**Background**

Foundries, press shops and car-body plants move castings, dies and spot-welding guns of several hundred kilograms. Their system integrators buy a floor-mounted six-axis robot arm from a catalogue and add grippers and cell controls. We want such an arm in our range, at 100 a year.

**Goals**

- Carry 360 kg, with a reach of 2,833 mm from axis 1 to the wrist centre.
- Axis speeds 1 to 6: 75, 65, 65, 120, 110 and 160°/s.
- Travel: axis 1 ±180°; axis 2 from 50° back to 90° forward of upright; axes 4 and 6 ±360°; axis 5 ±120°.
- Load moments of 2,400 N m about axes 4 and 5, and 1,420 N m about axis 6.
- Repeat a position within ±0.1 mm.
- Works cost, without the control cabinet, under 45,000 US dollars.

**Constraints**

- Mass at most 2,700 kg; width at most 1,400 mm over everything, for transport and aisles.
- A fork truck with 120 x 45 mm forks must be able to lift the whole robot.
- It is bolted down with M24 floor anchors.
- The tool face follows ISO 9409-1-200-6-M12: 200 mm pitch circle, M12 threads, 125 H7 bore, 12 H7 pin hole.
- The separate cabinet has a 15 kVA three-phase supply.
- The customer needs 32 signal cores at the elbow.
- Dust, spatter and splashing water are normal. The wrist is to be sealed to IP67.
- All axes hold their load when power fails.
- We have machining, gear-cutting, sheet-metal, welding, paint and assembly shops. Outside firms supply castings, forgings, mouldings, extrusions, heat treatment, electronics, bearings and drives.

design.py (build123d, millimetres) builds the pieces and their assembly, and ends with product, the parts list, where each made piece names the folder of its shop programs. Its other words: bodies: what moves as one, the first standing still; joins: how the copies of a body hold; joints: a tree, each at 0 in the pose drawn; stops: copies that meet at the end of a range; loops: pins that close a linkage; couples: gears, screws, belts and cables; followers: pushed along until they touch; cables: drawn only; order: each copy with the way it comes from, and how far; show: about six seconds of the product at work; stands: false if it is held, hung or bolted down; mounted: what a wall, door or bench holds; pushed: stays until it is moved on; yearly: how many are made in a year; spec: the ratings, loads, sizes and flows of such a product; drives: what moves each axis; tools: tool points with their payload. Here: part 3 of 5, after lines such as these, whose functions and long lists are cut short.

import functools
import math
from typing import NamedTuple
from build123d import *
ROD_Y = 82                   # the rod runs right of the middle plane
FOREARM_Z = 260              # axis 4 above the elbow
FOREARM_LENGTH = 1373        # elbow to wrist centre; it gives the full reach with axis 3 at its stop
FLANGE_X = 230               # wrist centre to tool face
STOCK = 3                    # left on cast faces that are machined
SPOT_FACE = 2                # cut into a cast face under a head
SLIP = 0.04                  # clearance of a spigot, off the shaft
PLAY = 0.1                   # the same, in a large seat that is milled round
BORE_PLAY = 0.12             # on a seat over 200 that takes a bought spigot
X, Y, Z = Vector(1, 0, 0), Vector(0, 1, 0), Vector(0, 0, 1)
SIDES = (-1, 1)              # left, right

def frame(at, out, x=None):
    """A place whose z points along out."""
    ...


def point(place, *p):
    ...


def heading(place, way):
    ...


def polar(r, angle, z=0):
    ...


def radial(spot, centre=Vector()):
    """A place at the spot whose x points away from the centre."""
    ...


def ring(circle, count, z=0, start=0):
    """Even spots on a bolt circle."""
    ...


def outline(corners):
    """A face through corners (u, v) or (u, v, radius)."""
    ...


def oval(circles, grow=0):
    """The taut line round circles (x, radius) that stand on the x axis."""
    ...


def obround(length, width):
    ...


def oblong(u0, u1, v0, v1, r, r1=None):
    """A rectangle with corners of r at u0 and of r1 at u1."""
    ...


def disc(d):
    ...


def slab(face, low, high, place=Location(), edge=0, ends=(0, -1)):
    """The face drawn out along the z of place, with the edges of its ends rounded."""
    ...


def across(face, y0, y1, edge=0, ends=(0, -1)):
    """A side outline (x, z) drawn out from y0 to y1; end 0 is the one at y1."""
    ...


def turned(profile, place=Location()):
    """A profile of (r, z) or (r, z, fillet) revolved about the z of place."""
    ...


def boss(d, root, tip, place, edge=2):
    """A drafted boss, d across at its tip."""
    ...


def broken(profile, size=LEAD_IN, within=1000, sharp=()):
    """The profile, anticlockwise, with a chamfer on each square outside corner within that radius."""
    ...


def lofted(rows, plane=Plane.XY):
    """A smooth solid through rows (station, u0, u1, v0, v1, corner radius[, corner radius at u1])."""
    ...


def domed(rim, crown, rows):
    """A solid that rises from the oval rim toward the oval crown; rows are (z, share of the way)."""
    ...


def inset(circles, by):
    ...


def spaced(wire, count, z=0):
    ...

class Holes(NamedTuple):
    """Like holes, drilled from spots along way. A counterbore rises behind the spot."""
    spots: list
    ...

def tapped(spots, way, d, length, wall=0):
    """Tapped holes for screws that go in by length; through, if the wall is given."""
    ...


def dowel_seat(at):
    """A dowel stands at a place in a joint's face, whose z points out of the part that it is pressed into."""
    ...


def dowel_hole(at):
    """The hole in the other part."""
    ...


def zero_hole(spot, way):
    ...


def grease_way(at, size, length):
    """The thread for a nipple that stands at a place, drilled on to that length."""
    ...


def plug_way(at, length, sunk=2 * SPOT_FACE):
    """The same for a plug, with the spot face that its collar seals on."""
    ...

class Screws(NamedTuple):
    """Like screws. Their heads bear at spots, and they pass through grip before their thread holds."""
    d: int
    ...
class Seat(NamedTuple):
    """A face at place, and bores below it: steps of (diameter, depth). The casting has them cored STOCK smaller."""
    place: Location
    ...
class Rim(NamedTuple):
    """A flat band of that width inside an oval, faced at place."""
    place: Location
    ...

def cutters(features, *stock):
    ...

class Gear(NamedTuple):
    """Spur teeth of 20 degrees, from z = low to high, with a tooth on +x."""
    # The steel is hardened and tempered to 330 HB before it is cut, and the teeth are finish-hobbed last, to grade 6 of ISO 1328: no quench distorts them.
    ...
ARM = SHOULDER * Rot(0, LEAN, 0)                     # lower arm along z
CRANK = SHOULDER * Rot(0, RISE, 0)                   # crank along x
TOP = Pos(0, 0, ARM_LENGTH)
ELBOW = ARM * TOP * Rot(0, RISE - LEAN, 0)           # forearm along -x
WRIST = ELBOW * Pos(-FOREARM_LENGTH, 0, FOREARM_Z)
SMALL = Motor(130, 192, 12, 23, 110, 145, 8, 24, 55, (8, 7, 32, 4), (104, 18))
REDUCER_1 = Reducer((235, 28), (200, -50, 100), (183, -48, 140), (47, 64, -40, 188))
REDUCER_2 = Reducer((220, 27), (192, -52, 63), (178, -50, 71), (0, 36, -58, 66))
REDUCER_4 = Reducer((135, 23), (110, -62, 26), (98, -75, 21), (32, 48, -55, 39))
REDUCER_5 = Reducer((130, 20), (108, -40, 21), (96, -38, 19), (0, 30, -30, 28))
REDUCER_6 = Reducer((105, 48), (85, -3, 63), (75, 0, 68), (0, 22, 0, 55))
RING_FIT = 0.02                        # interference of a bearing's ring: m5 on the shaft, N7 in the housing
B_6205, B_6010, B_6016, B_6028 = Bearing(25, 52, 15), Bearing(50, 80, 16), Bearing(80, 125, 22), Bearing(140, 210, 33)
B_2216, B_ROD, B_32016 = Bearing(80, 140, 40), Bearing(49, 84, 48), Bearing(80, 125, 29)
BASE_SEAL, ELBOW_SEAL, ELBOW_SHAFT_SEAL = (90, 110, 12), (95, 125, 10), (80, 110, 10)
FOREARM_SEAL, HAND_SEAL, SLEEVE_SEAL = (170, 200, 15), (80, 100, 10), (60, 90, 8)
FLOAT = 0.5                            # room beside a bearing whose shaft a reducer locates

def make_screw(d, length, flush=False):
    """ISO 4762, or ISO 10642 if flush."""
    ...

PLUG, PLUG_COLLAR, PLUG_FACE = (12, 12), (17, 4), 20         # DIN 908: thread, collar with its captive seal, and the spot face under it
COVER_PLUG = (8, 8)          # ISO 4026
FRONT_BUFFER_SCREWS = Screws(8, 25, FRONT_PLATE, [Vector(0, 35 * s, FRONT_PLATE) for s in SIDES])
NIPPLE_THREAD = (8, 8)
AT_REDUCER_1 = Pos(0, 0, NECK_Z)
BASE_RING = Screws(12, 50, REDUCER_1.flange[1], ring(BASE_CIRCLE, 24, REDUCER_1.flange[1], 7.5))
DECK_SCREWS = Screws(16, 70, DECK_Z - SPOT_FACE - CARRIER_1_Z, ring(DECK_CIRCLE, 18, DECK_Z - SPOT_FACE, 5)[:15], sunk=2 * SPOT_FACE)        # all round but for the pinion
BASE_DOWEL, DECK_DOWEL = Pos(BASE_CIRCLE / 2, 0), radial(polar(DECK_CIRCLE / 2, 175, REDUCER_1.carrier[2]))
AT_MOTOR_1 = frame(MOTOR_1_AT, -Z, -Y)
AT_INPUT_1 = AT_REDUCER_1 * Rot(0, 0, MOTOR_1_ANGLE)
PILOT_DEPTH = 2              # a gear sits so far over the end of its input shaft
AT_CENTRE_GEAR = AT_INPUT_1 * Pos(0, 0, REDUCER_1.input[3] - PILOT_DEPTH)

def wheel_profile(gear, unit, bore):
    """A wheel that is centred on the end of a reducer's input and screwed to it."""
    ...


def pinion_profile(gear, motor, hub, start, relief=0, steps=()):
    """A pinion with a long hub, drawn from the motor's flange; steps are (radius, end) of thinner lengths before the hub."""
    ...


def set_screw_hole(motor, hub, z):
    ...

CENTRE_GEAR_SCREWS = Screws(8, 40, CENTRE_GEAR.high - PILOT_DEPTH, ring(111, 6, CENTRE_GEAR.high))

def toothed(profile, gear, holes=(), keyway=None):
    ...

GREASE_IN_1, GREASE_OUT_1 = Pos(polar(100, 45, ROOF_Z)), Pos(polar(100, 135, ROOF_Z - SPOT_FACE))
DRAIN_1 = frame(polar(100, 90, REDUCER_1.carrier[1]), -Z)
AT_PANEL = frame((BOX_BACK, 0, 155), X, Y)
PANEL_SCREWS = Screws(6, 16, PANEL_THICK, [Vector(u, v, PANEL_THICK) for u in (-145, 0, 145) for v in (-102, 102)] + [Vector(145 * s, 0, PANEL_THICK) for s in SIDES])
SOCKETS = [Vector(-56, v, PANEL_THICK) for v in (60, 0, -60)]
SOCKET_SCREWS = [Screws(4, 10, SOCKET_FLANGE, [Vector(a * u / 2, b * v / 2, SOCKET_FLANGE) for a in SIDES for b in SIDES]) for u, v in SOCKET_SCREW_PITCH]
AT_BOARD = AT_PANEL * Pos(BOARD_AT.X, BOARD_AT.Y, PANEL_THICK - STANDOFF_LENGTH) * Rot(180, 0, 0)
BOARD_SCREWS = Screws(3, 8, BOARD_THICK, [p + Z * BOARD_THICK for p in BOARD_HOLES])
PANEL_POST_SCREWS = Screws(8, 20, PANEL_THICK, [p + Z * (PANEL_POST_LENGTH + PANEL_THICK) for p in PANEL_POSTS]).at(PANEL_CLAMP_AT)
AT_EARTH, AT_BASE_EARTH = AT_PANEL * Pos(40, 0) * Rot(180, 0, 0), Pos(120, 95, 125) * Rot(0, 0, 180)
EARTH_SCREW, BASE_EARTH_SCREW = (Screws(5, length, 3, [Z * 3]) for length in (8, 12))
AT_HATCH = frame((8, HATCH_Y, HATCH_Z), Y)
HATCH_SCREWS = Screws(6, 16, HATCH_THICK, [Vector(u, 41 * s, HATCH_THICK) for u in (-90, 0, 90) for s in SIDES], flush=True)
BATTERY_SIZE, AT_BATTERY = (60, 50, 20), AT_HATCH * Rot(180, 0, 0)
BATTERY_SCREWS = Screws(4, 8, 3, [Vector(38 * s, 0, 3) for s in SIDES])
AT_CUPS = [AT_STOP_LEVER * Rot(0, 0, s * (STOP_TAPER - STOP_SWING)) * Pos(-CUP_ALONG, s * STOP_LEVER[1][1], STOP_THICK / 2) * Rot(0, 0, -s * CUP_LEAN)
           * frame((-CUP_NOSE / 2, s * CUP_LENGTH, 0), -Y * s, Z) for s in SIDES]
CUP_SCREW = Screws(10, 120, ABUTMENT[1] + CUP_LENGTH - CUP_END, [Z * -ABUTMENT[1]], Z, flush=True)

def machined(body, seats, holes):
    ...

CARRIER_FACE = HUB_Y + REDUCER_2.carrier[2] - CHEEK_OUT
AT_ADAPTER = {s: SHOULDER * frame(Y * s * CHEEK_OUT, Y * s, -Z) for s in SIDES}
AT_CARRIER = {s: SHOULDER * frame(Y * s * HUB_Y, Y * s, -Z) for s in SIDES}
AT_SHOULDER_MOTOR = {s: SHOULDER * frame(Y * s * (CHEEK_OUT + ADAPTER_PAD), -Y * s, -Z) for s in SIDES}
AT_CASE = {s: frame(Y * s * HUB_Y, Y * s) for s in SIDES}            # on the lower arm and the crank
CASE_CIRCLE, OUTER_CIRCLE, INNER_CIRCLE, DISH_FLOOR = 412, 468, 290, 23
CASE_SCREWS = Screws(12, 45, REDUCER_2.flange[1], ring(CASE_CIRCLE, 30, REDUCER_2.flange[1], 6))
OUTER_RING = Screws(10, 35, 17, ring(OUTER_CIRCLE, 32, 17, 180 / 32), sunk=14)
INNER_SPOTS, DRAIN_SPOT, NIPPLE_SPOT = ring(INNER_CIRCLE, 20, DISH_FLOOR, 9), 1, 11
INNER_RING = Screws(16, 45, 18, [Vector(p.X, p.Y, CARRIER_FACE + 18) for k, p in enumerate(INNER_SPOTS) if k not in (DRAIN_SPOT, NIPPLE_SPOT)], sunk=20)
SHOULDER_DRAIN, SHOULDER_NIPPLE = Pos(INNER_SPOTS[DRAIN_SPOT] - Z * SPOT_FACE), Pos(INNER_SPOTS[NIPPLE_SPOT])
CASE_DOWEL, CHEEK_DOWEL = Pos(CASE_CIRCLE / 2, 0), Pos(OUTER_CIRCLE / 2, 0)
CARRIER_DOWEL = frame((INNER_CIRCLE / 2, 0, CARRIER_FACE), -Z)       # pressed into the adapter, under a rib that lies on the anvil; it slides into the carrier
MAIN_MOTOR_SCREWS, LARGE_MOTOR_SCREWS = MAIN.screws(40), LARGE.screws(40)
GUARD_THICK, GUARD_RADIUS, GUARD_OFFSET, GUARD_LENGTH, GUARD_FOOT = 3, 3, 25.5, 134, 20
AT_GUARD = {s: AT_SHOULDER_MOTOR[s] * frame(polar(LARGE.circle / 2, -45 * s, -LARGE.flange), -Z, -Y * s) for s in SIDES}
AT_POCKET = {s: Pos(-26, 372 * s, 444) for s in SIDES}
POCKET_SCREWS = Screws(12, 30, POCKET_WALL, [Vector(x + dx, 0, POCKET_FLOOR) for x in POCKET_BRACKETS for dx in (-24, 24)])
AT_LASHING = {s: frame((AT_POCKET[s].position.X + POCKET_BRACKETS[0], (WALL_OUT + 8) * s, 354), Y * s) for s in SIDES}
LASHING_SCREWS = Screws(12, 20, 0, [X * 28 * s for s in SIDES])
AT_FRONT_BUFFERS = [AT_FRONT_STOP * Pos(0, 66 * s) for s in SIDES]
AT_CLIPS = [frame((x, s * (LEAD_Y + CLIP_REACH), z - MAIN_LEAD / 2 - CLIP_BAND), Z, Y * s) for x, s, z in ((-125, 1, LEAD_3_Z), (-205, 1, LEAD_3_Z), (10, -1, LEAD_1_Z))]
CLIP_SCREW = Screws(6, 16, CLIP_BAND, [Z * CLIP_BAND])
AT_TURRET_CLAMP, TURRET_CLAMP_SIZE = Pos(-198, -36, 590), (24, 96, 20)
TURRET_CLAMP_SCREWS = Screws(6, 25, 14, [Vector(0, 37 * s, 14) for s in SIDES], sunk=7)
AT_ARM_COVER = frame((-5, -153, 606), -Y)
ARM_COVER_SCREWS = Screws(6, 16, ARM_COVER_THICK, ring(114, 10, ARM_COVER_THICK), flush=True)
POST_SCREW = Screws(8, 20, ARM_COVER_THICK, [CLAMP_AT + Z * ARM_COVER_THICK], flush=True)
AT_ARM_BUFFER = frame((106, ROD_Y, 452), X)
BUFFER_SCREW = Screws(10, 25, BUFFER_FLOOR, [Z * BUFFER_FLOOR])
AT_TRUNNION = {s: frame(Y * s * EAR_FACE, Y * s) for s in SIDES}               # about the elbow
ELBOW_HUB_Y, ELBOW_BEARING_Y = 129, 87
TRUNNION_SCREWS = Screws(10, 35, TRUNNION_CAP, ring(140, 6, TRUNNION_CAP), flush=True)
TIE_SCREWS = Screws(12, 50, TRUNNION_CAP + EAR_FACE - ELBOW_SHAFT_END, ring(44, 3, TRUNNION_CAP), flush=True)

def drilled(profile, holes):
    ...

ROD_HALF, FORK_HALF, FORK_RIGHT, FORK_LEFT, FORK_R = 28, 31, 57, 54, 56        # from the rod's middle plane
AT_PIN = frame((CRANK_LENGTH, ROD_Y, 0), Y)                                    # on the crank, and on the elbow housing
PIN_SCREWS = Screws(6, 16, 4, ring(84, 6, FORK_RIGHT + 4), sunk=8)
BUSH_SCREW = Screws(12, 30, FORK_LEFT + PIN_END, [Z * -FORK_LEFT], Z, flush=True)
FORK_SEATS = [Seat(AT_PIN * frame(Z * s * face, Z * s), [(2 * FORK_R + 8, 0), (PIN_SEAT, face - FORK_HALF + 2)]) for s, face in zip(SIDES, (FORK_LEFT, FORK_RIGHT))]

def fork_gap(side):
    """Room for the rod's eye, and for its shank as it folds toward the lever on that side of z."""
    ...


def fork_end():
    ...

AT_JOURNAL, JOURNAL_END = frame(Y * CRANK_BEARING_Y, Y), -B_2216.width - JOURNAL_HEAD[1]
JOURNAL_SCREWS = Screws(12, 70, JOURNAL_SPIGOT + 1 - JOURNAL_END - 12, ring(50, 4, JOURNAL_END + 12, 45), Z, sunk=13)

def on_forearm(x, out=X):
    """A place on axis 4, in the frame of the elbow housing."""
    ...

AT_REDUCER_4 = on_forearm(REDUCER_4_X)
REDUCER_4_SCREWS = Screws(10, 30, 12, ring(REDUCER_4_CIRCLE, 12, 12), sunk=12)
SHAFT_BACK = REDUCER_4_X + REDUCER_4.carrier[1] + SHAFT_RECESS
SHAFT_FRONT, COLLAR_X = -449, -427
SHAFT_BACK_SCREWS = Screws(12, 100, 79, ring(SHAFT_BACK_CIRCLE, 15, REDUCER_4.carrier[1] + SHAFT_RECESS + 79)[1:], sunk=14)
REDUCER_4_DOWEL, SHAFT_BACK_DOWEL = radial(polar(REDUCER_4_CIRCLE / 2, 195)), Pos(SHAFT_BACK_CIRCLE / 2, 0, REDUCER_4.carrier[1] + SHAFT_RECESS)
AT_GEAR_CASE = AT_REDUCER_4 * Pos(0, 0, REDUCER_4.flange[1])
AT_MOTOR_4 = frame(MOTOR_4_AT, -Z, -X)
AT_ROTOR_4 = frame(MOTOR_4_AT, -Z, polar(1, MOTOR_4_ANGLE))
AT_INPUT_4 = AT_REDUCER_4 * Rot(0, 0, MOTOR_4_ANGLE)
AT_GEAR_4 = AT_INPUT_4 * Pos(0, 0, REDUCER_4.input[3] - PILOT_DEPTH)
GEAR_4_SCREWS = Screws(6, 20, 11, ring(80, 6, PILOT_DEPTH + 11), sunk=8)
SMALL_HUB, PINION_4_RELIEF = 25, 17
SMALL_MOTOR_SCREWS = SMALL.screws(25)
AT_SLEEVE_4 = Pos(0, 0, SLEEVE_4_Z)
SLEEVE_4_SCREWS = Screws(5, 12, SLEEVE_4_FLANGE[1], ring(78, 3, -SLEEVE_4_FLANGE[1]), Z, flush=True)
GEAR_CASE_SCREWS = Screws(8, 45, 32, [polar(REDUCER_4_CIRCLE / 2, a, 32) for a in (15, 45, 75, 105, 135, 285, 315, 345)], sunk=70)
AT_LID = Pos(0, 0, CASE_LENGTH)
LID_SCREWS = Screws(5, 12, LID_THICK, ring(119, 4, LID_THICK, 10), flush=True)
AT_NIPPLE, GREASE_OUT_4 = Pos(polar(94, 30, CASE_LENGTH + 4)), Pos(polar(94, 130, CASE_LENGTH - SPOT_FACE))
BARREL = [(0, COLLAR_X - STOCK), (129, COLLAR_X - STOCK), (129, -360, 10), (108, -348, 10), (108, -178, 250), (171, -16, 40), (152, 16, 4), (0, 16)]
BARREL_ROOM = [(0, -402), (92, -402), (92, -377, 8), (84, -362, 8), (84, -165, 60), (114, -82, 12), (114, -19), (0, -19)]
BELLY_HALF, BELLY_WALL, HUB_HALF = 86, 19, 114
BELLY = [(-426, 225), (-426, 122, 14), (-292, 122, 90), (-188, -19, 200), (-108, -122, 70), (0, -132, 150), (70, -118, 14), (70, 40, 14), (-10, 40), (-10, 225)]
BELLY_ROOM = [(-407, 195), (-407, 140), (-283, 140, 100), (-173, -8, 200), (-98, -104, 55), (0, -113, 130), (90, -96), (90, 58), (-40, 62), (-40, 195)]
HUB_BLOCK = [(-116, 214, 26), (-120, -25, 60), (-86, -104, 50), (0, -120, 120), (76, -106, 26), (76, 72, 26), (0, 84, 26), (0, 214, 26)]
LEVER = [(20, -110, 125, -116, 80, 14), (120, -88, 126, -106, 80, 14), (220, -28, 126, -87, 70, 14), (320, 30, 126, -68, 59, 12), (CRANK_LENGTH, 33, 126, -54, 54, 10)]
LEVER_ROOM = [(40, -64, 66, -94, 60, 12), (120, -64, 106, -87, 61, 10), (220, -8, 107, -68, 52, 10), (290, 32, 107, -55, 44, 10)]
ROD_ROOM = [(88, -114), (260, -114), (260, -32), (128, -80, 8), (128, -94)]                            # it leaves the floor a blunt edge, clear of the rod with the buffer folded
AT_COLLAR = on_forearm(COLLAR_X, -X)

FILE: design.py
COLLAR_SCREWS = Screws(8, 25, 12, ring(236, 8, 12, 22.5), sunk=11)
USER_SOCKET, USER_SHANK = Vector(160, -22, 84), (20, 14)                                               # beside the pad of motor 4, with room for a plug and for fingers
WAY_OUT, WAYS_OUT = 44, [Vector(96, -35, 71), Vector(270, 74, 55)]                                     # for the leads
BARREL_PADS = [frame((-205, 116 * s, FOREARM_Z), Y * s) for s in SIDES]
COLLAR_PADS, COLLAR_LUG = [frame((-402, 133 * s, FOREARM_Z), Y * s) for s in SIDES], Pos(-404, 0, FOREARM_Z + 140)
# The harness comes in by a mouth that spans the whole travel of axis 3
ELBOW_MOUTH, ELBOW_MOUTH_HALF = [(-214, -29), (-150, 16), (50, -70), (50, -170), (-214, -170)], 58
# Each taper roller bearing lies between two lip seals. Its nipple feeds it from inside, and the old grease is pushed out past the outer lip
ELBOW_SEAL_Y, ELBOW_BOSS_Y = 67, 60
ELBOW_NIPPLES = [frame((0, (ELBOW_BEARING_Y - 5) * s, -134), -Z) for s in SIDES]
ELBOW_SEATS = [Seat(AT_REDUCER_4, [(2 * REDUCER_4.flange[0] + 6, 0), (2 * REDUCER_4.body[0] + BORE_PLAY, 15)], rise=24),
               Seat(AT_COLLAR, [(270, 0), (B_6028.housing, B_6028.width + 2 + 2 * FLOAT)], through=False),
               *(Seat(frame(Y * s * ELBOW_HUB_Y, Y * s), [(184, 0), (B_32016.housing, ELBOW_HUB_Y - ELBOW_BEARING_Y), (ELBOW_SHAFT_SEAL[1], ELBOW_HUB_Y - ELBOW_SEAL_Y),
                                                          (96, ELBOW_HUB_Y - ELBOW_BOSS_Y + 1)]) for s in SIDES), *FORK_SEATS]
ELBOW_HOLES = [REDUCER_4_SCREWS.at(AT_REDUCER_4).threads(), COLLAR_SCREWS.at(AT_COLLAR).threads(), PIN_SCREWS.at(AT_PIN).threads(), tapped([USER_SOCKET], -Z, USER_SHANK[0], 0, 29)._replace(fine=True),
               *(tapped([point(pad, 16 * s, 0, 0) for s in SIDES], heading(pad, -Z), 8, 10) for pad in BARREL_PADS), *(tapped([pad.position], heading(pad, -Z), 10, 10) for pad in COLLAR_PADS),
               *(grease_way(at, NIPPLE_THREAD, 82) for at in ELBOW_NIPPLES), dowel_seat(AT_REDUCER_4 * REDUCER_4_DOWEL), zero_hole(COLLAR_LUG.position, -Z)]

@functools.cache
def elbow_housing_body():
    with BuildPart() as part:
        add(across(outline(BELLY), -BELLY_HALF, BELLY_HALF, 10))
        add(across(outline(HUB_BLOCK), -HUB_HALF, HUB_HALF, 22))
        add(lofted(LEVER, Plane.YZ))
        add(fork_end())
        add(across(disc(176), -ELBOW_HUB_Y - STOCK, ELBOW_HUB_Y + STOCK))
        add(across(outline(BELLY_ROOM), BELLY_WALL - BELLY_HALF, BELLY_HALF - BELLY_WALL), mode=Mode.SUBTRACT)
        add(lofted(LEVER_ROOM, Plane.YZ), mode=Mode.SUBTRACT)
        add(fork_gap(-1), mode=Mode.SUBTRACT)
        add(across(outline(ROD_ROOM), ROD_Y - FORK_HALF, ROD_Y + FORK_HALF), mode=Mode.SUBTRACT)
        add(across(Pos(-183, 107) * Rot(0, 0, -52) * obround(86, 50), -100, 100), mode=Mode.SUBTRACT)
        add(across(Pos(195, -8) * obround(100, 46), -132, 132), mode=Mode.SUBTRACT)
        add(slab(obround(92, 64), -30, 20, frame((-232, 0, 41), Vector(-4, 0, -3).normalized(), Vector(3, 0, -4).normalized())), mode=Mode.SUBTRACT)
        add(slab(obround(76, 46), 112, 145, Pos(-338, 0)), mode=Mode.SUBTRACT)
        add(across(outline(ELBOW_MOUTH), -ELBOW_MOUTH_HALF, ELBOW_MOUTH_HALF, 12), mode=Mode.SUBTRACT)
        add(slab(oblong(0, 176, -50, 30, 10, 30), -150, -55), mode=Mode.SUBTRACT)                  # the mouth runs on under the lever
        add([across(disc(136), s * ELBOW_BOSS_Y, s * ELBOW_BEARING_Y) for s in SIDES])
        add([slab(disc(24), -40, 0, at, 2, (-1,)) for at in ELBOW_NIPPLES])
        add([slab(disc(WAY_OUT), 40, 100, Pos(p.X, p.Y)) for p in WAYS_OUT], mode=Mode.SUBTRACT)
        add(slab(disc(44), 64, USER_SOCKET.Z, Pos(USER_SOCKET.X, USER_SOCKET.Y)))
        add(turned(BARREL, on_forearm(0)))
        add([slab(oblong(-32, 32, -25, 25, 10), -20, 0, pad, 4, (-1,)) for pad in BARREL_PADS])
        add([slab(oblong(-20, 20, -26, 26, 8), -14, 0, pad, 3, (-1,)) for pad in COLLAR_PADS])
        add(slab(oblong(-16, 16, -14, 14, 6), -18, 0, COLLAR_LUG, 3, (-1,)))
        add([slab(disc(26), 100, r, on_forearm(x) * frame((0, 0, 0), X), 4, (-1,)) for x, r in ((-100, 144), (-60, 158))])
        add(slab(oblong(-28, 28, -24, 24, 10), 145, 172, Pos(-34, 0, FOREARM_Z) * Rot(78, 0, 0), 4, (-1,)))        # pad on the bell
        add([slab(disc(24), -10, 6, frame((x, HUB_HALF * s, z), Y * s), 4, (-1,)) for x, z in ((-60, 102), (-32, 126)) for s in SIDES])
        add(turned(BARREL_ROOM, on_forearm(0)), mode=Mode.SUBTRACT)
    return part.part


def make_user_socket():
    """A keyed bayonet connector of shell size 18, with an M20 x 1.5 shank."""
    d, length = USER_SHANK
    with BuildPart() as part:
        add(turned([(0, -length), (d / 2, -length), (d / 2, 0), (14.3, 0), (14.3, 22), (12.5, 22), (12.5, 8), (0, 8)]))
        with BuildSketch():
            RegularPolygon(15, 6, major_radius=False)
        extrude(amount=6)
        with Locations((12, 0, 14)):
            Box(2, 2, 14)
    return part.part


def make_elbow_housing():
    return machined(elbow_housing_body(), ELBOW_SEATS, ELBOW_HOLES)


# ================================================================ forearm
COLLAR_THICK = 22
COLLAR_PROFILE = broken([(96, -2), ((B_6028.outside - PLAY) / 2, -2), ((B_6028.outside - PLAY) / 2, 0), (133, 0), (133, COLLAR_THICK), (FOREARM_SEAL[1] / 2, COLLAR_THICK),
                         (FOREARM_SEAL[1] / 2, 5), (96, 5)])
AT_SHAFT = on_forearm(SHAFT_BACK, -X)
SHAFT_LENGTH, SHAFT_BORE, SHAFT_D = SHAFT_BACK - SHAFT_FRONT, 86, 150
SHAFT_SHOULDER = SHAFT_BACK - COLLAR_X - B_6028.width - 2 - FLOAT
SHAFT_PROFILE = broken([(SHAFT_BORE / 2, SLEEVE_SEAL[2]), (SLEEVE_SEAL[1] / 2, SLEEVE_SEAL[2]), (SLEEVE_SEAL[1] / 2, 0),
                        ((B_6028.bore - SLIP) / 2, 0), ((B_6028.bore - SLIP) / 2, 6), (SHAFT_D / 2, 6), (SHAFT_D / 2, SHAFT_SHOULDER), (B_6028.shaft / 2, SHAFT_SHOULDER),
                        (B_6028.shaft / 2, SHAFT_LENGTH), (SHAFT_BORE / 2, SHAFT_LENGTH)])
WRIST_BACK = 672
AT_TUBE = on_forearm(SHAFT_FRONT, -X)
TUBE_LENGTH, TUBE_R, TUBE_BORE, TUBE_FLANGE, TUBE_SPIGOT = FOREARM_LENGTH - WRIST_BACK + SHAFT_FRONT, 93, 73, (118, 18), (176, 6)
TUBE_HUB = SHAFT_FRONT - COLLAR_X - 2
SHAFT_FRONT_CIRCLE, TUBE_CIRCLE, TUBE_COLLAR_R = 116, 212, 109
SHAFT_FRONT_SCREWS = Screws(12, 40, 20, ring(SHAFT_FRONT_CIRCLE, 15, 20)[1:], sunk=5)
TUBE_SCREWS = Screws(10, 35, TUBE_FLANGE[1], ring(TUBE_CIRCLE, 16, TUBE_LENGTH - TUBE_FLANGE[1], 11.25), Z)
TUBE_FACED = (95, TUBE_LENGTH - TUBE_FLANGE[1] - 8, TUBE_LENGTH - TUBE_FLANGE[1])                       # the back of the flange is faced for the screws: radius, from, to
SHAFT_FRONT_DOWEL, TUBE_DOWEL = Pos(SHAFT_FRONT_CIRCLE / 2, 0), frame((TUBE_CIRCLE / 2, 0, TUBE_LENGTH), -Z)
SHAFT_HOLES = [SHAFT_BACK_SCREWS.at(AT_SHAFT.inverse() * AT_REDUCER_4).threads(), SHAFT_FRONT_SCREWS.at(AT_SHAFT.inverse() * AT_TUBE).threads(),
               dowel_seat(AT_SHAFT.inverse() * AT_REDUCER_4 * SHAFT_BACK_DOWEL), dowel_seat(AT_SHAFT.inverse() * AT_TUBE * SHAFT_FRONT_DOWEL)]
TUBE_HOLES = [SHAFT_FRONT_SCREWS.holes(), TUBE_SCREWS.holes(), dowel_hole(SHAFT_FRONT_DOWEL), dowel_hole(TUBE_DOWEL), zero_hole((TUBE_COLLAR_R, 0, 13), -X)]
# The two wrist leads lie coiled in the tube, and are gripped at its front
COIL_R, COIL_PITCH, COIL_TURNS, TUBE_GROMMET_Z = 56, 28, 3.5, TUBE_LENGTH - 2
TUBE_PROFILE = broken([((B_6028.shaft + SLIP) / 2, TUBE_HUB), (FOREARM_SEAL[0] / 2, TUBE_HUB), (FOREARM_SEAL[0] / 2, 4), (TUBE_FLANGE[0], 4), (TUBE_FLANGE[0], TUBE_LENGTH),
                       ((TUBE_SPIGOT[0] - PLAY) / 2, TUBE_LENGTH), ((TUBE_SPIGOT[0] - PLAY) / 2, TUBE_LENGTH + TUBE_SPIGOT[1]), (SHAFT_BORE / 2, TUBE_LENGTH + TUBE_SPIGOT[1]),
                       (SHAFT_BORE / 2, 0), ((B_6028.shaft + SLIP) / 2, 0)])


def make_collar_ring():
    return drilled(COLLAR_PROFILE, [COLLAR_SCREWS.holes()])


def make_forearm_shaft():
    return drilled(SHAFT_PROFILE, SHAFT_HOLES)


TUBE_BACK, TUBE_END = TUBE_HUB - STOCK, TUBE_LENGTH + TUBE_SPIGOT[1] + STOCK
TUBE_CORE = [(B_6028.bore / 2 - STOCK, TUBE_BACK), (B_6028.bore / 2 - STOCK, -STOCK - 1, 2), (SHAFT_BORE / 2 - STOCK, -STOCK), (SHAFT_BORE / 2 - STOCK, 22), (TUBE_BORE, 23, 6), (TUBE_BORE, TUBE_END)]
TUBE_SKIN = [(FOREARM_SEAL[0] / 2 + STOCK, TUBE_BACK), (FOREARM_SEAL[0] / 2 + STOCK, 1), (TUBE_COLLAR_R, 1), (TUBE_COLLAR_R, 24, 8), (TUBE_R, 32, 8),
             (TUBE_R, TUBE_FACED[1] - 5, 6), (TUBE_R + 5, TUBE_FACED[2] - STOCK), (TUBE_FLANGE[0] + STOCK, TUBE_FACED[2] - STOCK), (TUBE_FLANGE[0] + STOCK, TUBE_LENGTH + STOCK),
             (TUBE_SPIGOT[0] / 2 + STOCK, TUBE_LENGTH + STOCK), (TUBE_SPIGOT[0] / 2 + STOCK, TUBE_END)]


@functools.cache
def tube_casting():
    return turned(TUBE_SKIN + TUBE_CORE[::-1])


def make_forearm_tube():
    with BuildPart() as part:
        add(tube_casting())
        add(turned(TUBE_PROFILE), mode=Mode.INTERSECT)
        add(slab(disc(2 * TUBE_FLANGE[0] + 2) - disc(2 * TUBE_FACED[0]), *TUBE_FACED[1:]), mode=Mode.SUBTRACT)
        add(cutters(TUBE_HOLES), mode=Mode.SUBTRACT)
    return part.part


# ================================================================ axis 5 and 6 drives
FORK_IN, FORK_OUT, GEAR_Y = 128, 178, 176
WHEEL_5, IDLER, PINION_5 = Gear(3, 55, 0, 20), Gear(3, 71, 0, 20), Gear(3, 33, 43, 65)
IDLER_X = WHEEL_5.pitch + IDLER.pitch
MOTOR_5_X, MOTOR_5_Y = IDLER_X + IDLER.pitch + PINION_5.pitch, 132
AT_REDUCER_5 = frame(Y * 150, Y)
AT_WHEEL_5 = frame(Y * GEAR_Y, Y)
AT_IDLER = frame((IDLER_X, GEAR_Y, 0), Y)
AT_MOTOR_5 = frame((MOTOR_5_X, MOTOR_5_Y, 0), Y)
HAND_RIGHT, HAND_LEFT, HAND_FRONT = 85, -108, -115
REDUCER_5_CIRCLE, CARRIER_5_CIRCLE = 238, 124
REDUCER_5_SCREWS = Screws(10, 25, 9, ring(REDUCER_5_CIRCLE, 12, 9, 15), sunk=12)
CARRIER_5_NOSE = (150, HAND_RIGHT - 150, REDUCER_5.carrier[1])
CARRIER_5_SCREWS = Screws(12, 90, 73, ring(CARRIER_5_CIRCLE, 14, CARRIER_5_NOSE[1] + 73, 90)[1:], sunk=13)
REDUCER_5_DOWEL, CARRIER_5_DOWEL = Pos(REDUCER_5_CIRCLE / 2, 0), radial(Vector(0, CARRIER_5_CIRCLE / 2, CARRIER_5_NOSE[1]))
WHEEL_5_PROFILE = wheel_profile(WHEEL_5, REDUCER_5, 10)
WHEEL_5_SCREWS = Screws(6, 20, 11, ring(42, 6, PILOT_DEPTH + 11), sunk=8)
WHEEL_5_HOLES = WHEEL_5_SCREWS.holes()
PINION_5_PROFILE = pinion_profile(PINION_5, SMALL, SMALL_HUB, 20)
PINION_5_SCREW_Z = 32
PINION_5_HOLE = set_screw_hole(SMALL, SMALL_HUB, PINION_5_SCREW_Z)
# The idler's bearings are pressed on it and slide in their seats, with end room under the cap
IDLER_SHOULDERS, IDLER_SEAT = (-6, 26 - FLOAT), B_6205.outside + RING_FIT
IDLER_PROFILE = broken([(0, IDLER_SHOULDERS[0] - B_6205.width), (B_6205.shaft / 2, IDLER_SHOULDERS[0] - B_6205.width), (B_6205.shaft / 2, IDLER_SHOULDERS[0]), (16, IDLER_SHOULDERS[0]), (16, 0),
                        (IDLER.tip, 0), (IDLER.tip, IDLER.high), (16, IDLER.high), (16, IDLER_SHOULDERS[1]), (B_6205.shaft / 2, IDLER_SHOULDERS[1]),
                        (B_6205.shaft / 2, IDLER_SHOULDERS[1] + B_6205.width), (0, IDLER_SHOULDERS[1] + B_6205.width)], 0.5, IDLER.pitch)

PLATE_R, PLATE_THICK, PLATE_SPIGOT = 105, 18, (174, 5)
PLATE_BOLTS = (188, 12, 15)                          # circle, count, first angle
PLATE_SCREWS = Screws(8, 25, PLATE_THICK - PLATE_SPIGOT[1], ring(*PLATE_BOLTS[:2], PLATE_THICK, PLATE_BOLTS[2]))
PLATE_PROFILE = broken([(SMALL.pilot / 2, 0), ((PLATE_SPIGOT[0] - PLAY) / 2, 0), ((PLATE_SPIGOT[0] - PLAY) / 2, PLATE_SPIGOT[1]), (PLATE_R, PLATE_SPIGOT[1]), (PLATE_R, PLATE_THICK),
                        (REDUCER_6.body[0], PLATE_THICK), (REDUCER_6.body[0], PLATE_THICK - 3.5), (SMALL.pilot / 2, PLATE_THICK - 3.5)])
HAND_DOWEL = radial(Vector(0, -PLATE_BOLTS[0] / 2, PLATE_SPIGOT[1]))           # the long one: through the plate, into the case of reducer 6
PLATE_HOLES = [PLATE_SCREWS.holes(), SMALL_MOTOR_SCREWS.threads(PLATE_THICK - 3.5), dowel_hole(HAND_DOWEL)._replace(depth=PLATE_SCREWS.grip + 1, through=True)]
AT_MOTOR_6 = frame(X * (HAND_FRONT + PLATE_SPIGOT[1]), -X, -Y)
AT_REDUCER_6 = AT_MOTOR_6 * Pos(0, 0, PLATE_THICK)
HAND_SCREWS = Screws(8, 75, REDUCER_6.flange[1] + PLATE_SCREWS.grip, ring(*PLATE_BOLTS[:2], REDUCER_6.flange[1], PLATE_BOLTS[2]))
GREASE_6 = [frame((0, s * (REDUCER_6.flange[0] - SPOT_FACE), REDUCER_6.flange[1] / 2), Y * s) for s in SIDES]           # fill and drain, above and below, where the fork is open
AT_FLANGE = AT_REDUCER_6 * Pos(0, 0, REDUCER_6.carrier[2])
FLANGE_HIGH = FLANGE_X + AT_FLANGE.position.X
# ISO 9409-1-200-6-M12: six threads at 30, 90 and 150 degrees each side of the 12 H7 pin hole, and five more between them.
# Tools centre in its 125 H7 bore; the rim is smaller than the standard's 250, and centres nothing
FLANGE_R, FLANGE_DISC, FLANGE_BORE, FLANGE_CIRCLE, FLANGE_PILOT, FLANGE_HUB = 116, 14, (125, 8), 200, 50, 76
TOOL_PIN, *TOOL_THREADS = ring(FLANGE_CIRCLE, 12, FLANGE_HIGH, 90)
FLANGE_SCREW_CIRCLE = 96
FLANGE_SCREWS, FLANGE_DOWEL = Screws(12, 35, 13, ring(FLANGE_SCREW_CIRCLE, 12, 13)[1:], sunk=14), Pos(FLANGE_SCREW_CIRCLE / 2, 0)
FLANGE_PROFILE = broken([(FLANGE_PILOT / 2, 0), (FLANGE_HUB, 0), (FLANGE_HUB, FLANGE_HIGH - FLANGE_DISC), (FLANGE_R, FLANGE_HIGH - FLANGE_DISC), (FLANGE_R, FLANGE_HIGH),
                         (FLANGE_BORE[0] / 2, FLANGE_HIGH), (FLANGE_BORE[0] / 2, FLANGE_HIGH - FLANGE_BORE[1]), (FLANGE_PILOT / 2, FLANGE_HIGH - FLANGE_BORE[1])])
FLANGE_HOLES = [FLANGE_SCREWS.holes(), tapped(TOOL_THREADS, -Z, 12, 0, FLANGE_DISC), Holes([TOOL_PIN], -Z, 12, FLANGE_DISC + 1, through=True, reamed=True),
                dowel_hole(FLANGE_DOWEL), zero_hole((0, FLANGE_HUB, 10), -Y)]
AT_HAND_TRUNNION = frame(Y * HAND_LEFT, -Y)
HAND_BEARING_Y = 150
HAND_TRUNNION_LENGTH = HAND_BEARING_Y + B_6016.width + FLOAT + HAND_LEFT
HAND_TRUNNION_PROFILE = broken([(21, 0), (B_6016.shaft / 2, 0), (B_6016.shaft / 2, HAND_TRUNNION_LENGTH), (46, HAND_TRUNNION_LENGTH), (46, HAND_TRUNNION_LENGTH + 8), (21, HAND_TRUNNION_LENGTH + 8)])
HAND_TRUNNION_SCREWS = Screws(8, 75, 63, ring(61, 6, 63, 30), sunk=10)


def make_wrist_wheel():
    return toothed(WHEEL_5_PROFILE, WHEEL_5, [WHEEL_5_HOLES])


def make_idler():
    return toothed(IDLER_PROFILE, IDLER)


def make_pinion_5():
    return toothed(PINION_5_PROFILE, PINION_5, [PINION_5_HOLE], SMALL.keyway(0, PINION_5.high))


def make_motor_plate():
    return drilled(PLATE_PROFILE, PLATE_HOLES)


def make_tool_flange():
    return drilled(FLANGE_PROFILE, FLANGE_HOLES)


def make_hand_trunnion():
    return drilled(HAND_TRUNNION_PROFILE, [HAND_TRUNNION_SCREWS.holes()])


# ================================================================ hand
# x, left, right, bottom, top, corner radius
HAND_ROWS = [(-92, -102, 92, -98, 98, 78), (-48, -104, 84, -92, 92, 52), (30, -104, 82, -86, 86, 42), (90, -103, 81, -84, 84, 40), (111, -96, 74, -77, 77, 40), (119, -82, 60, -62, 62, 36)]
HAND_TAIL = 106
HAND_SEATS = [Seat(frame(X * HAND_FRONT, -X), [(2 * PLATE_R + 8, 0), (PLATE_SPIGOT[0], PLATE_SPIGOT[1] + 1)], through=False),
              Seat(frame(Y * (HAND_RIGHT + 3), Y), [(166, 0), (CARRIER_5_NOSE[0], 3)], through=False, rise=20),
              Seat(AT_HAND_TRUNNION * Pos(0, 0, 4), [(112, 0), (B_6016.shaft + SLIP, 4), (44, 30)])]
HAND_HOLES = [HAND_SCREWS.at(AT_REDUCER_6).threads(), CARRIER_5_SCREWS.at(AT_REDUCER_5).threads(34), HAND_TRUNNION_SCREWS.at(AT_HAND_TRUNNION).threads(),
              dowel_seat(AT_MOTOR_6 * HAND_DOWEL), dowel_seat(AT_REDUCER_5 * CARRIER_5_DOWEL), zero_hole((-102, 0, PLATE_R + 0.5), -Z)]        # one zero hole serves axes 5 and 6


@functools.cache
def hand_body():
    with BuildPart() as part:
        add(lofted(HAND_ROWS, Plane.YZ))
        add(slab(disc(2 * PLATE_R + 1), HAND_FRONT - STOCK, -84, Location(Plane.YZ), 8, (-1,)))
        add(across(disc(162), 60, HAND_RIGHT + 3 + STOCK))
        add(across(disc(104), HAND_LEFT - 4 - STOCK, -90))
        add(slab(oblong(-68, 68, -68, 68, 25), HAND_FRONT - 5, HAND_TAIL, Location(Plane.YZ), 3, (-1,)), mode=Mode.SUBTRACT)
        add(slab(oblong(-86, -60, -15, 15, 5), HAND_FRONT - 5, HAND_TAIL - 10, Location(Plane.YZ)), mode=Mode.SUBTRACT)      # channel for plug and lead
    return part.part


def make_hand():
    return machined(hand_body(), HAND_SEATS, HAND_HOLES)


# ================================================================ wrist housing and its covers
GEAR_RIM = [(0, 161), (182, 160), (315, 140), (440, 104)]
GEAR_CROWN = [(8, 68), (182, 66), (315, 60), (420, 44)]
CABLE_RIM = [(0, 146), (452, 138)]
RIM_WIDTH, TRAY_FLOOR = 24, 153
# x, left, right, bottom, top, corner radius
WRIST_ROWS = [(190, -150, 150, -138, 138, 30), (315, -150, 150, -132, 132, 36), (420, -148, 146, -122, 122, 56), (515, -138, 132, -120, 120, 92), (596, -122, 122, -120, 120, 114),
              (WRIST_BACK + STOCK, -120, 120, -120, 120, 118)]
WRIST_ROOM = [(252, -135, 124, -110, 110, 30), (325, -135, 124, -110, 110, 30), (420, -130, 122, -102, 102, 46), (515, -116, 110, -100, 100, 76), (590, -98, 98, -98, 98, 92),
              (636, -80, 80, -80, 80, 76), (WRIST_BACK + 6, -78, 78, -78, 78, 74)]
THROAT = [(-300, -FORK_IN), (230, -FORK_IN, 70), (230, FORK_IN, 70), (-300, FORK_IN)]
AT_GEAR_COVER, AT_CABLE_COVER = frame(Y * FORK_OUT, Y), frame(Y * -FORK_OUT, -Y)
GEAR_COVER_SCREWS = Screws(8, 25, 11, spaced(oval(GEAR_RIM, -12), 32, 11), sunk=22)
COVER_SPOTS = spaced(oval(GEAR_RIM, -12), 64)[7::32]
COVER_DOWELS = [radial(*COVER_SPOTS), Pos(COVER_SPOTS[1])]           # a diamond pin and a round one line up the idler's two bearings
# Motor 6 keeps a short lead of its own, which is plugged to the harness under the cable cover
AT_COUPLING, COUPLING_SIZE, COUPLING_HEIGHT = frame((180, 5 - TRAY_FLOOR, 78), -Y), (26, 110), 16
COUPLING_SCREWS = Screws(5, 12, 3, [Vector(0, 22 * s, 3) for s in SIDES])
CABLE_COVER_SCREWS = Screws(6, 25, 14, spaced(oval(CABLE_RIM, -12), 14, 14), sunk=30)
TUBE_IN_WRIST = WRIST.inverse() * ELBOW * AT_TUBE
WRIST_SEATS = [Rim(AT_GEAR_COVER, GEAR_RIM, RIM_WIDTH), Rim(AT_CABLE_COVER, CABLE_RIM, RIM_WIDTH),
               Seat(AT_REDUCER_5, [(2 * REDUCER_5.flange[0] + 4, 0), (2 * REDUCER_5.body[0] + BORE_PLAY, 23)]),
               Seat(AT_IDLER * Pos(0, 0, IDLER_SHOULDERS[0]), [(90, 0), (IDLER_SEAT, B_6205.width), (42, 19)], through=False),
               Seat(AT_MOTOR_5 * Pos(0, 0, PLATE_SPIGOT[1]), [(2 * PLATE_R + 2, 0), (PLATE_SPIGOT[0], 32)], rise=17),
               Seat(frame(Y * -(HAND_BEARING_Y + B_6016.width), -Y), [(164, 0), (B_6016.housing, B_6016.width), (HAND_SEAL[1], 40), (86, 45)]),
               Seat(frame(X * WRIST_BACK, X), [(250, 0), (TUBE_SPIGOT[0], TUBE_SPIGOT[1] + 1)], through=False)]
WRIST_HOLES = [GEAR_COVER_SCREWS.at(AT_GEAR_COVER).threads(), CABLE_COVER_SCREWS.at(AT_CABLE_COVER).threads(), REDUCER_5_SCREWS.at(AT_REDUCER_5).threads(23),
               PLATE_SCREWS.at(AT_MOTOR_5).threads(), TUBE_SCREWS.at(TUBE_IN_WRIST).threads(), COUPLING_SCREWS.at(AT_COUPLING).threads(), zero_hole((0, -163, CABLE_RIM[0][1]), -Z),
               *(dowel_seat(at) for at in (*(AT_GEAR_COVER * at for at in COVER_DOWELS), AT_REDUCER_5 * REDUCER_5_DOWEL, TUBE_IN_WRIST * TUBE_DOWEL))]


@functools.cache
def wrist_housing_body():
    with BuildPart() as part:
        add(lofted(WRIST_ROWS, Plane.YZ))
        add(slab(outline(THROAT), -200, 200), mode=Mode.SUBTRACT)
        add(across(Face(oval(GEAR_RIM)), FORK_IN - 0.5, FORK_OUT + STOCK, 18, (-1,)))
        add(across(Face(oval(CABLE_RIM)), -FORK_OUT - STOCK, 0.5 - FORK_IN, 18, (0,)))
        add(lofted(WRIST_ROOM, Plane.YZ), mode=Mode.SUBTRACT)
        add(across(Face(oval(GEAR_RIM, -RIM_WIDTH)), TRAY_FLOOR, 200, 2, (-1,)), mode=Mode.SUBTRACT)
        add(across(Face(oval(CABLE_RIM, -RIM_WIDTH)), -200, 5 - TRAY_FLOOR, 5, (0,)), mode=Mode.SUBTRACT)
        add(across(Pos(MOTOR_5_X, 0) * disc(2 * PLATE_R + 4), 106, 140))
        add(across(Pos(IDLER_X, 0) * disc(82), 140, GEAR_Y + IDLER_SHOULDERS[0] + STOCK))
        add(across(disc(156), -HAND_BEARING_Y - B_6016.width - STOCK, -140))
        add(across(Pos(410, 0) * obround(250, 130), -160, -90), mode=Mode.SUBTRACT)                # the leads pass here
    return part.part


def make_wrist_housing():
    return machined(wrist_housing_body(), WRIST_SEATS, WRIST_HOLES)


def make_wrist_coupling():
    """A mated pair of keyed plugs, on a foot."""
    d, length = COUPLING_SIZE
    with BuildPart() as part:
        add(slab(oblong(-12, 12, -29, 29, 5), 0, COUPLING_SCREWS.grip))
        add(slab(oblong(-10, 10, -8, 8, 2), 0, COUPLING_HEIGHT))
        add(slab(disc(d), -length / 2, length / 2, frame(Z * COUPLING_HEIGHT, X), 4))
        add(COUPLING_SCREWS.holes().solids(), mode=Mode.SUBTRACT)
    return part.part


CROWN_Z, COVER_DRAFT = 45, 0.6
GEAR_DOME = [(10, 0), (20, 0.13), (30, 0.37), (39, 0.66), (CROWN_Z, 1)]
GEAR_DOME_ROOM = [(-STOCK - 1, 0), (10, 0.03), (21, 0.2), (29, 0.55), (34, 1)]
CAP_SEAT_Z, CAP_THICK = 39, 7
AT_IDLER_CAP, AT_PINION_CAP = Pos(IDLER_X, 0, CAP_SEAT_Z), Pos(MOTOR_5_X, 0, CAP_SEAT_Z)
IDLER_CAP_D, PINION_CAP_D, PINION_HATCH = 122, 90, 56
IDLER_CAP_SCREWS = Screws(5, 16, CAP_THICK, ring(104, 8, CAP_THICK, 22.5), flush=True)
PINION_CAP_SCREWS = Screws(5, 16, CAP_THICK, ring(74, 6, CAP_THICK), flush=True)
PLUG_Z, PLUG_WALL = 37, 14
PLUGS = [polar(78, a, PLUG_Z) for a in (60, 180, 300)] + [Vector(-28, 100, 31)]
GEAR_COVER_SEATS = [Rim(frame((0, 0, 0), -Z), GEAR_RIM, RIM_WIDTH),
                    Seat(AT_IDLER_CAP, [(IDLER_CAP_D + 1, 0), (IDLER_SEAT, 19)], rise=8), Seat(AT_PINION_CAP, [(PINION_CAP_D + 1, 0), (PINION_HATCH, 18)], rise=8)]
GEAR_COVER_HOLES = [GEAR_COVER_SCREWS.holes(), IDLER_CAP_SCREWS.at(AT_IDLER_CAP).threads(17), PINION_CAP_SCREWS.at(AT_PINION_CAP).threads(17),
                    *(dowel_hole(at) for at in COVER_DOWELS), *(tapped([p], -Z, PLUG[0], 0, PLUG_WALL)._replace(fine=True, counterbore=(PLUG_FACE, 12)) for p in PLUGS)]


def gear_cover_skin():
    with BuildPart() as part:
        add(domed(GEAR_RIM, inset(GEAR_RIM, COVER_DRAFT), [(-STOCK, 0), (GEAR_DOME[0][0], 1)]))
        add(domed(inset(GEAR_RIM, COVER_DRAFT), GEAR_CROWN, GEAR_DOME))
        add(boss(112, CROWN_Z - 6, CROWN_Z + 9, Location(), 3))
    return part.part


def gear_cover_room():
    with BuildPart() as part:
        add(domed(inset(GEAR_RIM, RIM_WIDTH), inset(GEAR_CROWN, 4), GEAR_DOME_ROOM))
        add([boss(d + 2, CAP_SEAT_Z - 2, CAP_SEAT_Z - 17, Pos(x, 0)) for x, d in ((IDLER_X, IDLER_CAP_D), (MOTOR_5_X, PINION_CAP_D))], mode=Mode.SUBTRACT)
        add([boss(26, p.Z - 1, p.Z - PLUG_WALL, Pos(p.X, p.Y)) for p in PLUGS], mode=Mode.SUBTRACT)
    return part.part


def hollowed(skin, room):
    with BuildPart() as part:
        add(skin)
        add(room, mode=Mode.SUBTRACT)
    return part.part


def make_gear_cover():
    return machined(hollowed(gear_cover_skin(), gear_cover_room()), GEAR_COVER_SEATS, GEAR_COVER_HOLES)


IDLER_CAP_RELIEF = (42, 1)       # diameter and depth
IDLER_CAP_PROFILE = broken([(0, IDLER_CAP_RELIEF[1]), (IDLER_CAP_RELIEF[0] / 2, IDLER_CAP_RELIEF[1]), (IDLER_CAP_RELIEF[0] / 2, 0),
                            (IDLER_CAP_D / 2, 0), (IDLER_CAP_D / 2, CAP_THICK), (0, CAP_THICK)], 0.5)
PINION_CAP_PROFILE = broken([(0, 0), (PINION_CAP_D / 2, 0), (PINION_CAP_D / 2, CAP_THICK), (0, CAP_THICK)], 0.5)


def make_idler_cap():
    return drilled(IDLER_CAP_PROFILE, [IDLER_CAP_SCREWS.holes()])


def make_pinion_cap():
    return drilled(PINION_CAP_PROFILE, [PINION_CAP_SCREWS.holes()])


CABLE_COVER_Z = 52
CABLE_DOME = [(12, 0), (26, 0.15), (38, 0.41), (47, 0.7), (CABLE_COVER_Z, 1)]
CABLE_DOME_ROOM = [(-STOCK - 1, 0), (14, 0.04), (28, 0.22), (38, 0.55), (43, 1)]
CABLE_PANEL = [(36, 62), (446, 58)]
CABLE_COVER_SEATS = [Rim(frame((0, 0, 0), -Z), CABLE_RIM, RIM_WIDTH)]
COVER_PLUGS = [Vector(x, 56 * s, CABLE_COVER_Z - 1.5) for x in (148, 290) for s in SIDES]
CABLE_COVER_HOLES = [CABLE_COVER_SCREWS.holes(), tapped(COVER_PLUGS, -Z, COVER_PLUG[0], 0, 7.5)]


def cable_cover_skin():
    with BuildPart() as part:
        add(domed(CABLE_RIM, inset(CABLE_RIM, COVER_DRAFT), [(-STOCK, 0), (CABLE_DOME[0][0], 1)]))
        add(domed(inset(CABLE_RIM, COVER_DRAFT), inset(CABLE_RIM, 42), CABLE_DOME))
        add(slab(Face(oval(CABLE_PANEL, 8)), CABLE_COVER_Z - 1.5, CABLE_COVER_Z + 1), mode=Mode.SUBTRACT)
    return part.part


def cable_cover_room():
    return domed(inset(CABLE_RIM, RIM_WIDTH), inset(CABLE_RIM, 50), CABLE_DOME_ROOM)


def make_cable_cover():
    return machined(hollowed(cable_cover_skin(), cable_cover_room()), CABLE_COVER_SEATS, CABLE_COVER_HOLES)


# ================================================================ where the screws go: body, screws
AT_CASE_4 = ELBOW * AT_GEAR_CASE
SHOULDER_CASES = [ARM * AT_CASE[-1], CRANK * AT_CASE[1]]
PINS = {"crank": CRANK * AT_PIN, "elbow": ELBOW * AT_PIN}
GUARDED = {s: [p for p in LARGE_MOTOR_SCREWS.at(AT_SHOULDER_MOTOR[s]).spots if (p - AT_GUARD[s].position).length > 1] for s in SIDES}
SCREWS = {
    "panel": ("base", PANEL_SCREWS.at(AT_PANEL)),
    "board": ("base", BOARD_SCREWS.at(AT_BOARD)),
    "panel posts": ("base", PANEL_POST_SCREWS.at(AT_PANEL)),
    **{f"cup {n}": ("base", CUP_SCREW.at(at)) for n, at in enumerate(AT_CUPS, 1)},
    "battery": ("base", BATTERY_SCREWS.at(AT_BATTERY)),
    **{f"socket {n}": ("base", s.at(AT_PANEL * Pos(p))) for n, (s, p) in enumerate(zip(SOCKET_SCREWS, SOCKETS))},
    "earth": ("base", EARTH_SCREW.at(AT_EARTH)),
    "base earth": ("base", BASE_EARTH_SCREW.at(AT_BASE_EARTH)),

    "hatch": ("base", HATCH_SCREWS.at(AT_HATCH)),
    "base ring": ("base", BASE_RING.at(AT_REDUCER_1)),
    "centre gear": ("gear 1", CENTRE_GEAR_SCREWS.at(AT_CENTRE_GEAR)),
    "deck": ("turret", DECK_SCREWS),
    "motor 1": ("turret", MAIN_MOTOR_SCREWS.at(AT_MOTOR_1)),
    **{f"clip {n}": ("turret", CLIP_SCREW.at(clip)) for n, clip in enumerate(AT_CLIPS)},
    "turret clamp": ("turret", TURRET_CLAMP_SCREWS.at(AT_TURRET_CLAMP)),
    **{f"front buffer {n}": ("turret", FRONT_BUFFER_SCREWS.at(at)) for n, at in enumerate(AT_FRONT_BUFFERS, 1)},
    **{f"lashing {s}": ("turret", LASHING_SCREWS.at(AT_LASHING[s])) for s in SIDES},
    **{f"pocket {s}": ("turret", POCKET_SCREWS.at(AT_POCKET[s])) for s in SIDES},
    **{f"case {s}": (body, CASE_SCREWS.at(place)) for s, body, place in zip(SIDES, ("lower arm", "crank"), SHOULDER_CASES)},
    **{f"outer ring {s}": ("turret", OUTER_RING.at(AT_ADAPTER[s])) for s in SIDES},
    **{f"inner ring {s}": ("turret", INNER_RING.at(AT_ADAPTER[s])) for s in SIDES},
    **{f"shoulder motor {s}": ("turret", LARGE_MOTOR_SCREWS._replace(spots=GUARDED[s] + [point(AT_GUARD[s], Z * GUARD_THICK)], way=-Y * s)) for s in SIDES},
    "arm cover": ("lower arm", ARM_COVER_SCREWS.at(ARM * AT_ARM_COVER)),
    "journal": ("crank", JOURNAL_SCREWS.at(CRANK * AT_JOURNAL)),
    "post": ("lower arm", POST_SCREW.at(ARM * AT_ARM_COVER)),
    **{f"trunnion {s}": ("lower arm", TRUNNION_SCREWS.at(ARM * TOP * AT_TRUNNION[s])) for s in SIDES},
    **{f"tie {s}": ("lower arm", TIE_SCREWS.at(ARM * TOP * AT_TRUNNION[s])) for s in SIDES},
    **{f"{body} pin": (body, PIN_SCREWS.at(place)) for body, place in PINS.items()},
    **{f"{body} bush": (body, BUSH_SCREW.at(place)) for body, place in PINS.items()},
    "shaft back": ("forearm", SHAFT_BACK_SCREWS.at(ELBOW * AT_REDUCER_4)),
    "reducer 4": ("elbow", REDUCER_4_SCREWS.at(ELBOW * AT_REDUCER_4)),
    "gear 4": ("gear 4", GEAR_4_SCREWS.at(ELBOW * AT_GEAR_4)),
    "gear case": ("elbow", GEAR_CASE_SCREWS.at(AT_CASE_4)),
    "sleeve 4": ("elbow", SLEEVE_4_SCREWS.at(AT_CASE_4 * AT_SLEEVE_4)),
    "lid": ("elbow", LID_SCREWS.at(AT_CASE_4 * AT_LID)),
    "motor 4": ("elbow", SMALL_MOTOR_SCREWS.at(AT_CASE_4 * AT_MOTOR_4)),
    "collar": ("elbow", COLLAR_SCREWS.at(ELBOW * AT_COLLAR)),
    "shaft front": ("forearm", SHAFT_FRONT_SCREWS.at(ELBOW * AT_TUBE)),
    "tube": ("forearm", TUBE_SCREWS.at(ELBOW * AT_TUBE)),
    "motor 6": ("hand", SMALL_MOTOR_SCREWS.at(WRIST * AT_MOTOR_6)),
    "hand": ("hand", HAND_SCREWS.at(WRIST * AT_REDUCER_6)),
    "flange": ("flange", FLANGE_SCREWS.at(WRIST * AT_FLANGE)),
    "reducer 5": ("forearm", REDUCER_5_SCREWS.at(WRIST * AT_REDUCER_5)),
    "carrier 5": ("hand", CARRIER_5_SCREWS.at(WRIST * AT_REDUCER_5)),
    "hand trunnion": ("hand", HAND_TRUNNION_SCREWS.at(WRIST * AT_HAND_TRUNNION)),
    "motor 5": ("forearm", SMALL_MOTOR_SCREWS.at(WRIST * AT_MOTOR_5)),
    "plate 5": ("forearm", PLATE_SCREWS.at(WRIST * AT_MOTOR_5)),
    "wheel 5": ("gear 5", WHEEL_5_SCREWS.at(WRIST * AT_WHEEL_5)),
    "gear cover": ("forearm", GEAR_COVER_SCREWS.at(WRIST * AT_GEAR_COVER)),
    "idler cap": ("forearm", IDLER_CAP_SCREWS.at(WRIST * AT_GEAR_COVER * AT_IDLER_CAP)),
    "pinion cap": ("forearm", PINION_CAP_SCREWS.at(WRIST * AT_GEAR_COVER * AT_PINION_CAP)),
    "coupling": ("forearm", COUPLING_SCREWS.at(WRIST * AT_COUPLING)),
    "cable cover": ("forearm", CABLE_COVER_SCREWS.at(WRIST * AT_CABLE_COVER)),
    "buffer": ("lower arm", BUFFER_SCREW.at(ARM * AT_ARM_BUFFER)),
}
# Dowels, nipples and plugs: the copy that holds each, and its place
DOWELS = {
    "base": ("Base-1", AT_REDUCER_1 * BASE_DOWEL),
    "deck": ("Reducer 1 carrier-1", AT_REDUCER_1 * DECK_DOWEL),
    **{f"case {s}": (host, place * CASE_DOWEL) for s, host, place in zip(SIDES, ("Lower arm-1", "Crank-1"), SHOULDER_CASES)},
    **{f"cheek {s}": ("Turret-1", AT_ADAPTER[s] * CHEEK_DOWEL) for s in SIDES},
    **{f"carrier {s}": (f"Shoulder adapter-{n}", AT_ADAPTER[s] * CARRIER_DOWEL) for n, s in enumerate(SIDES, 1)},
    "reducer 4": ("Elbow housing-1", ELBOW * AT_REDUCER_4 * REDUCER_4_DOWEL),
    "shaft back": ("Forearm shaft-1", ELBOW * AT_REDUCER_4 * SHAFT_BACK_DOWEL),
    "shaft front": ("Forearm shaft-1", ELBOW * AT_TUBE * SHAFT_FRONT_DOWEL),
    "tube": ("Wrist housing-1", ELBOW * AT_TUBE * TUBE_DOWEL),
    "reducer 5": ("Wrist housing-1", WRIST * AT_REDUCER_5 * REDUCER_5_DOWEL),
    "cover": ("Wrist housing-1", WRIST * AT_GEAR_COVER * COVER_DOWELS[0]),
    "carrier 5": ("Hand-1", WRIST * AT_REDUCER_5 * CARRIER_5_DOWEL),
    "flange": ("Reducer 6 carrier-1", WRIST * AT_FLANGE * FLANGE_DOWEL),
}
NIPPLES = {
    "axis 1": ("Turret-1", GREASE_IN_1),
    **{f"shoulder {s}": ("Turret-1", AT_ADAPTER[s] * SHOULDER_NIPPLE) for s in SIDES},
    **{f"elbow {s}": ("Elbow housing-1", ELBOW * at) for s, at in zip(SIDES, ELBOW_NIPPLES)},
    "axis 4": ("Gear case-1", AT_CASE_4 * AT_NIPPLE),
}
GREASE_PLUGS = {
    "axis 1": ("Turret-1", GREASE_OUT_1),
    "drain": ("Reducer 1 carrier-1", AT_REDUCER_1 * DRAIN_1),
    **{f"shoulder {s}": ("Turret-1", AT_ADAPTER[s] * SHOULDER_DRAIN) for s in SIDES},
    "axis 4": ("Gear case-1", AT_CASE_4 * GREASE_OUT_4),
    **{f"axis 5 {n}": ("Gear cover-1", WRIST * AT_GEAR_COVER * Pos(p)) for n, p in enumerate(PLUGS)},
    **{f"axis 6 {n}": ("Reducer 6 case-1", WRIST * AT_REDUCER_6 * at) for n, at in enumerate(GREASE_6)},
}


def screws(name):
    """All copies of one size of screw."""
    return [place * make_screw(s.d, s.length, s.flush) for _, s in SCREWS.values() if s.name == name for place in s.holes().places()]


def screw_copies():
    """The names of the copies in each set of screws."""
    count, names = {}, {}
    for key, (_, s) in SCREWS.items():
        first = count.get(s.name, 0)
        count[s.name] = first + len(s.spots)
        names[key] = [f"{s.name}-{first + k + 1}" for k in range(len(s.spots))]
    return names


# The holes of the bought reducers
CARRIER_1_THREADS = DECK_SCREWS.at(AT_REDUCER_1.inverse()).threads()
INPUT_1_THREADS = CENTRE_GEAR_SCREWS.at(AT_INPUT_1.inverse() * AT_CENTRE_GEAR).threads()
DRAIN_1_WAY = plug_way(DRAIN_1, REDUCER_1.carrier[2] - REDUCER_1.carrier[1] + 1)
ON_CARRIER_2 = AT_CARRIER[1].inverse() * AT_ADAPTER[1]
CARRIER_2_THREADS = INNER_RING.at(ON_CARRIER_2).threads()
CARRIER_2_WAYS = Holes([point(ON_CARRIER_2, INNER_SPOTS[k] + Z * (CARRIER_FACE - DISH_FLOOR)) for k in (NIPPLE_SPOT, DRAIN_SPOT)], -Z, 10, REDUCER_2.carrier[2] - REDUCER_2.carrier[1] + 1)
CASE_6_WAYS = [plug_way(at, REDUCER_6.flange[0] - REDUCER_6.carrier[0] + 9) for at in GREASE_6]
CASE_4_THREADS = GEAR_CASE_SCREWS.at(AT_REDUCER_4.inverse() * AT_GEAR_CASE).threads()._replace(depth=18)
INPUT_4_THREADS = GEAR_4_SCREWS.at(AT_INPUT_4.inverse() * AT_GEAR_4).threads()
INPUT_5_THREADS = WHEEL_5_SCREWS.at(AT_REDUCER_5.inverse() * AT_WHEEL_5).threads()
CARRIER_6_THREADS = FLANGE_SCREWS.at(AT_REDUCER_6.inverse() * AT_FLANGE).threads()

LARGE_MOTORS = list(AT_SHOULDER_MOTOR.values())
SMALL_STATORS = [AT_CASE_4 * AT_MOTOR_4, WRIST * AT_MOTOR_5, WRIST * AT_MOTOR_6]
SMALL_ROTORS = [AT_CASE_4 * AT_ROTOR_4, *SMALL_STATORS[1:]]
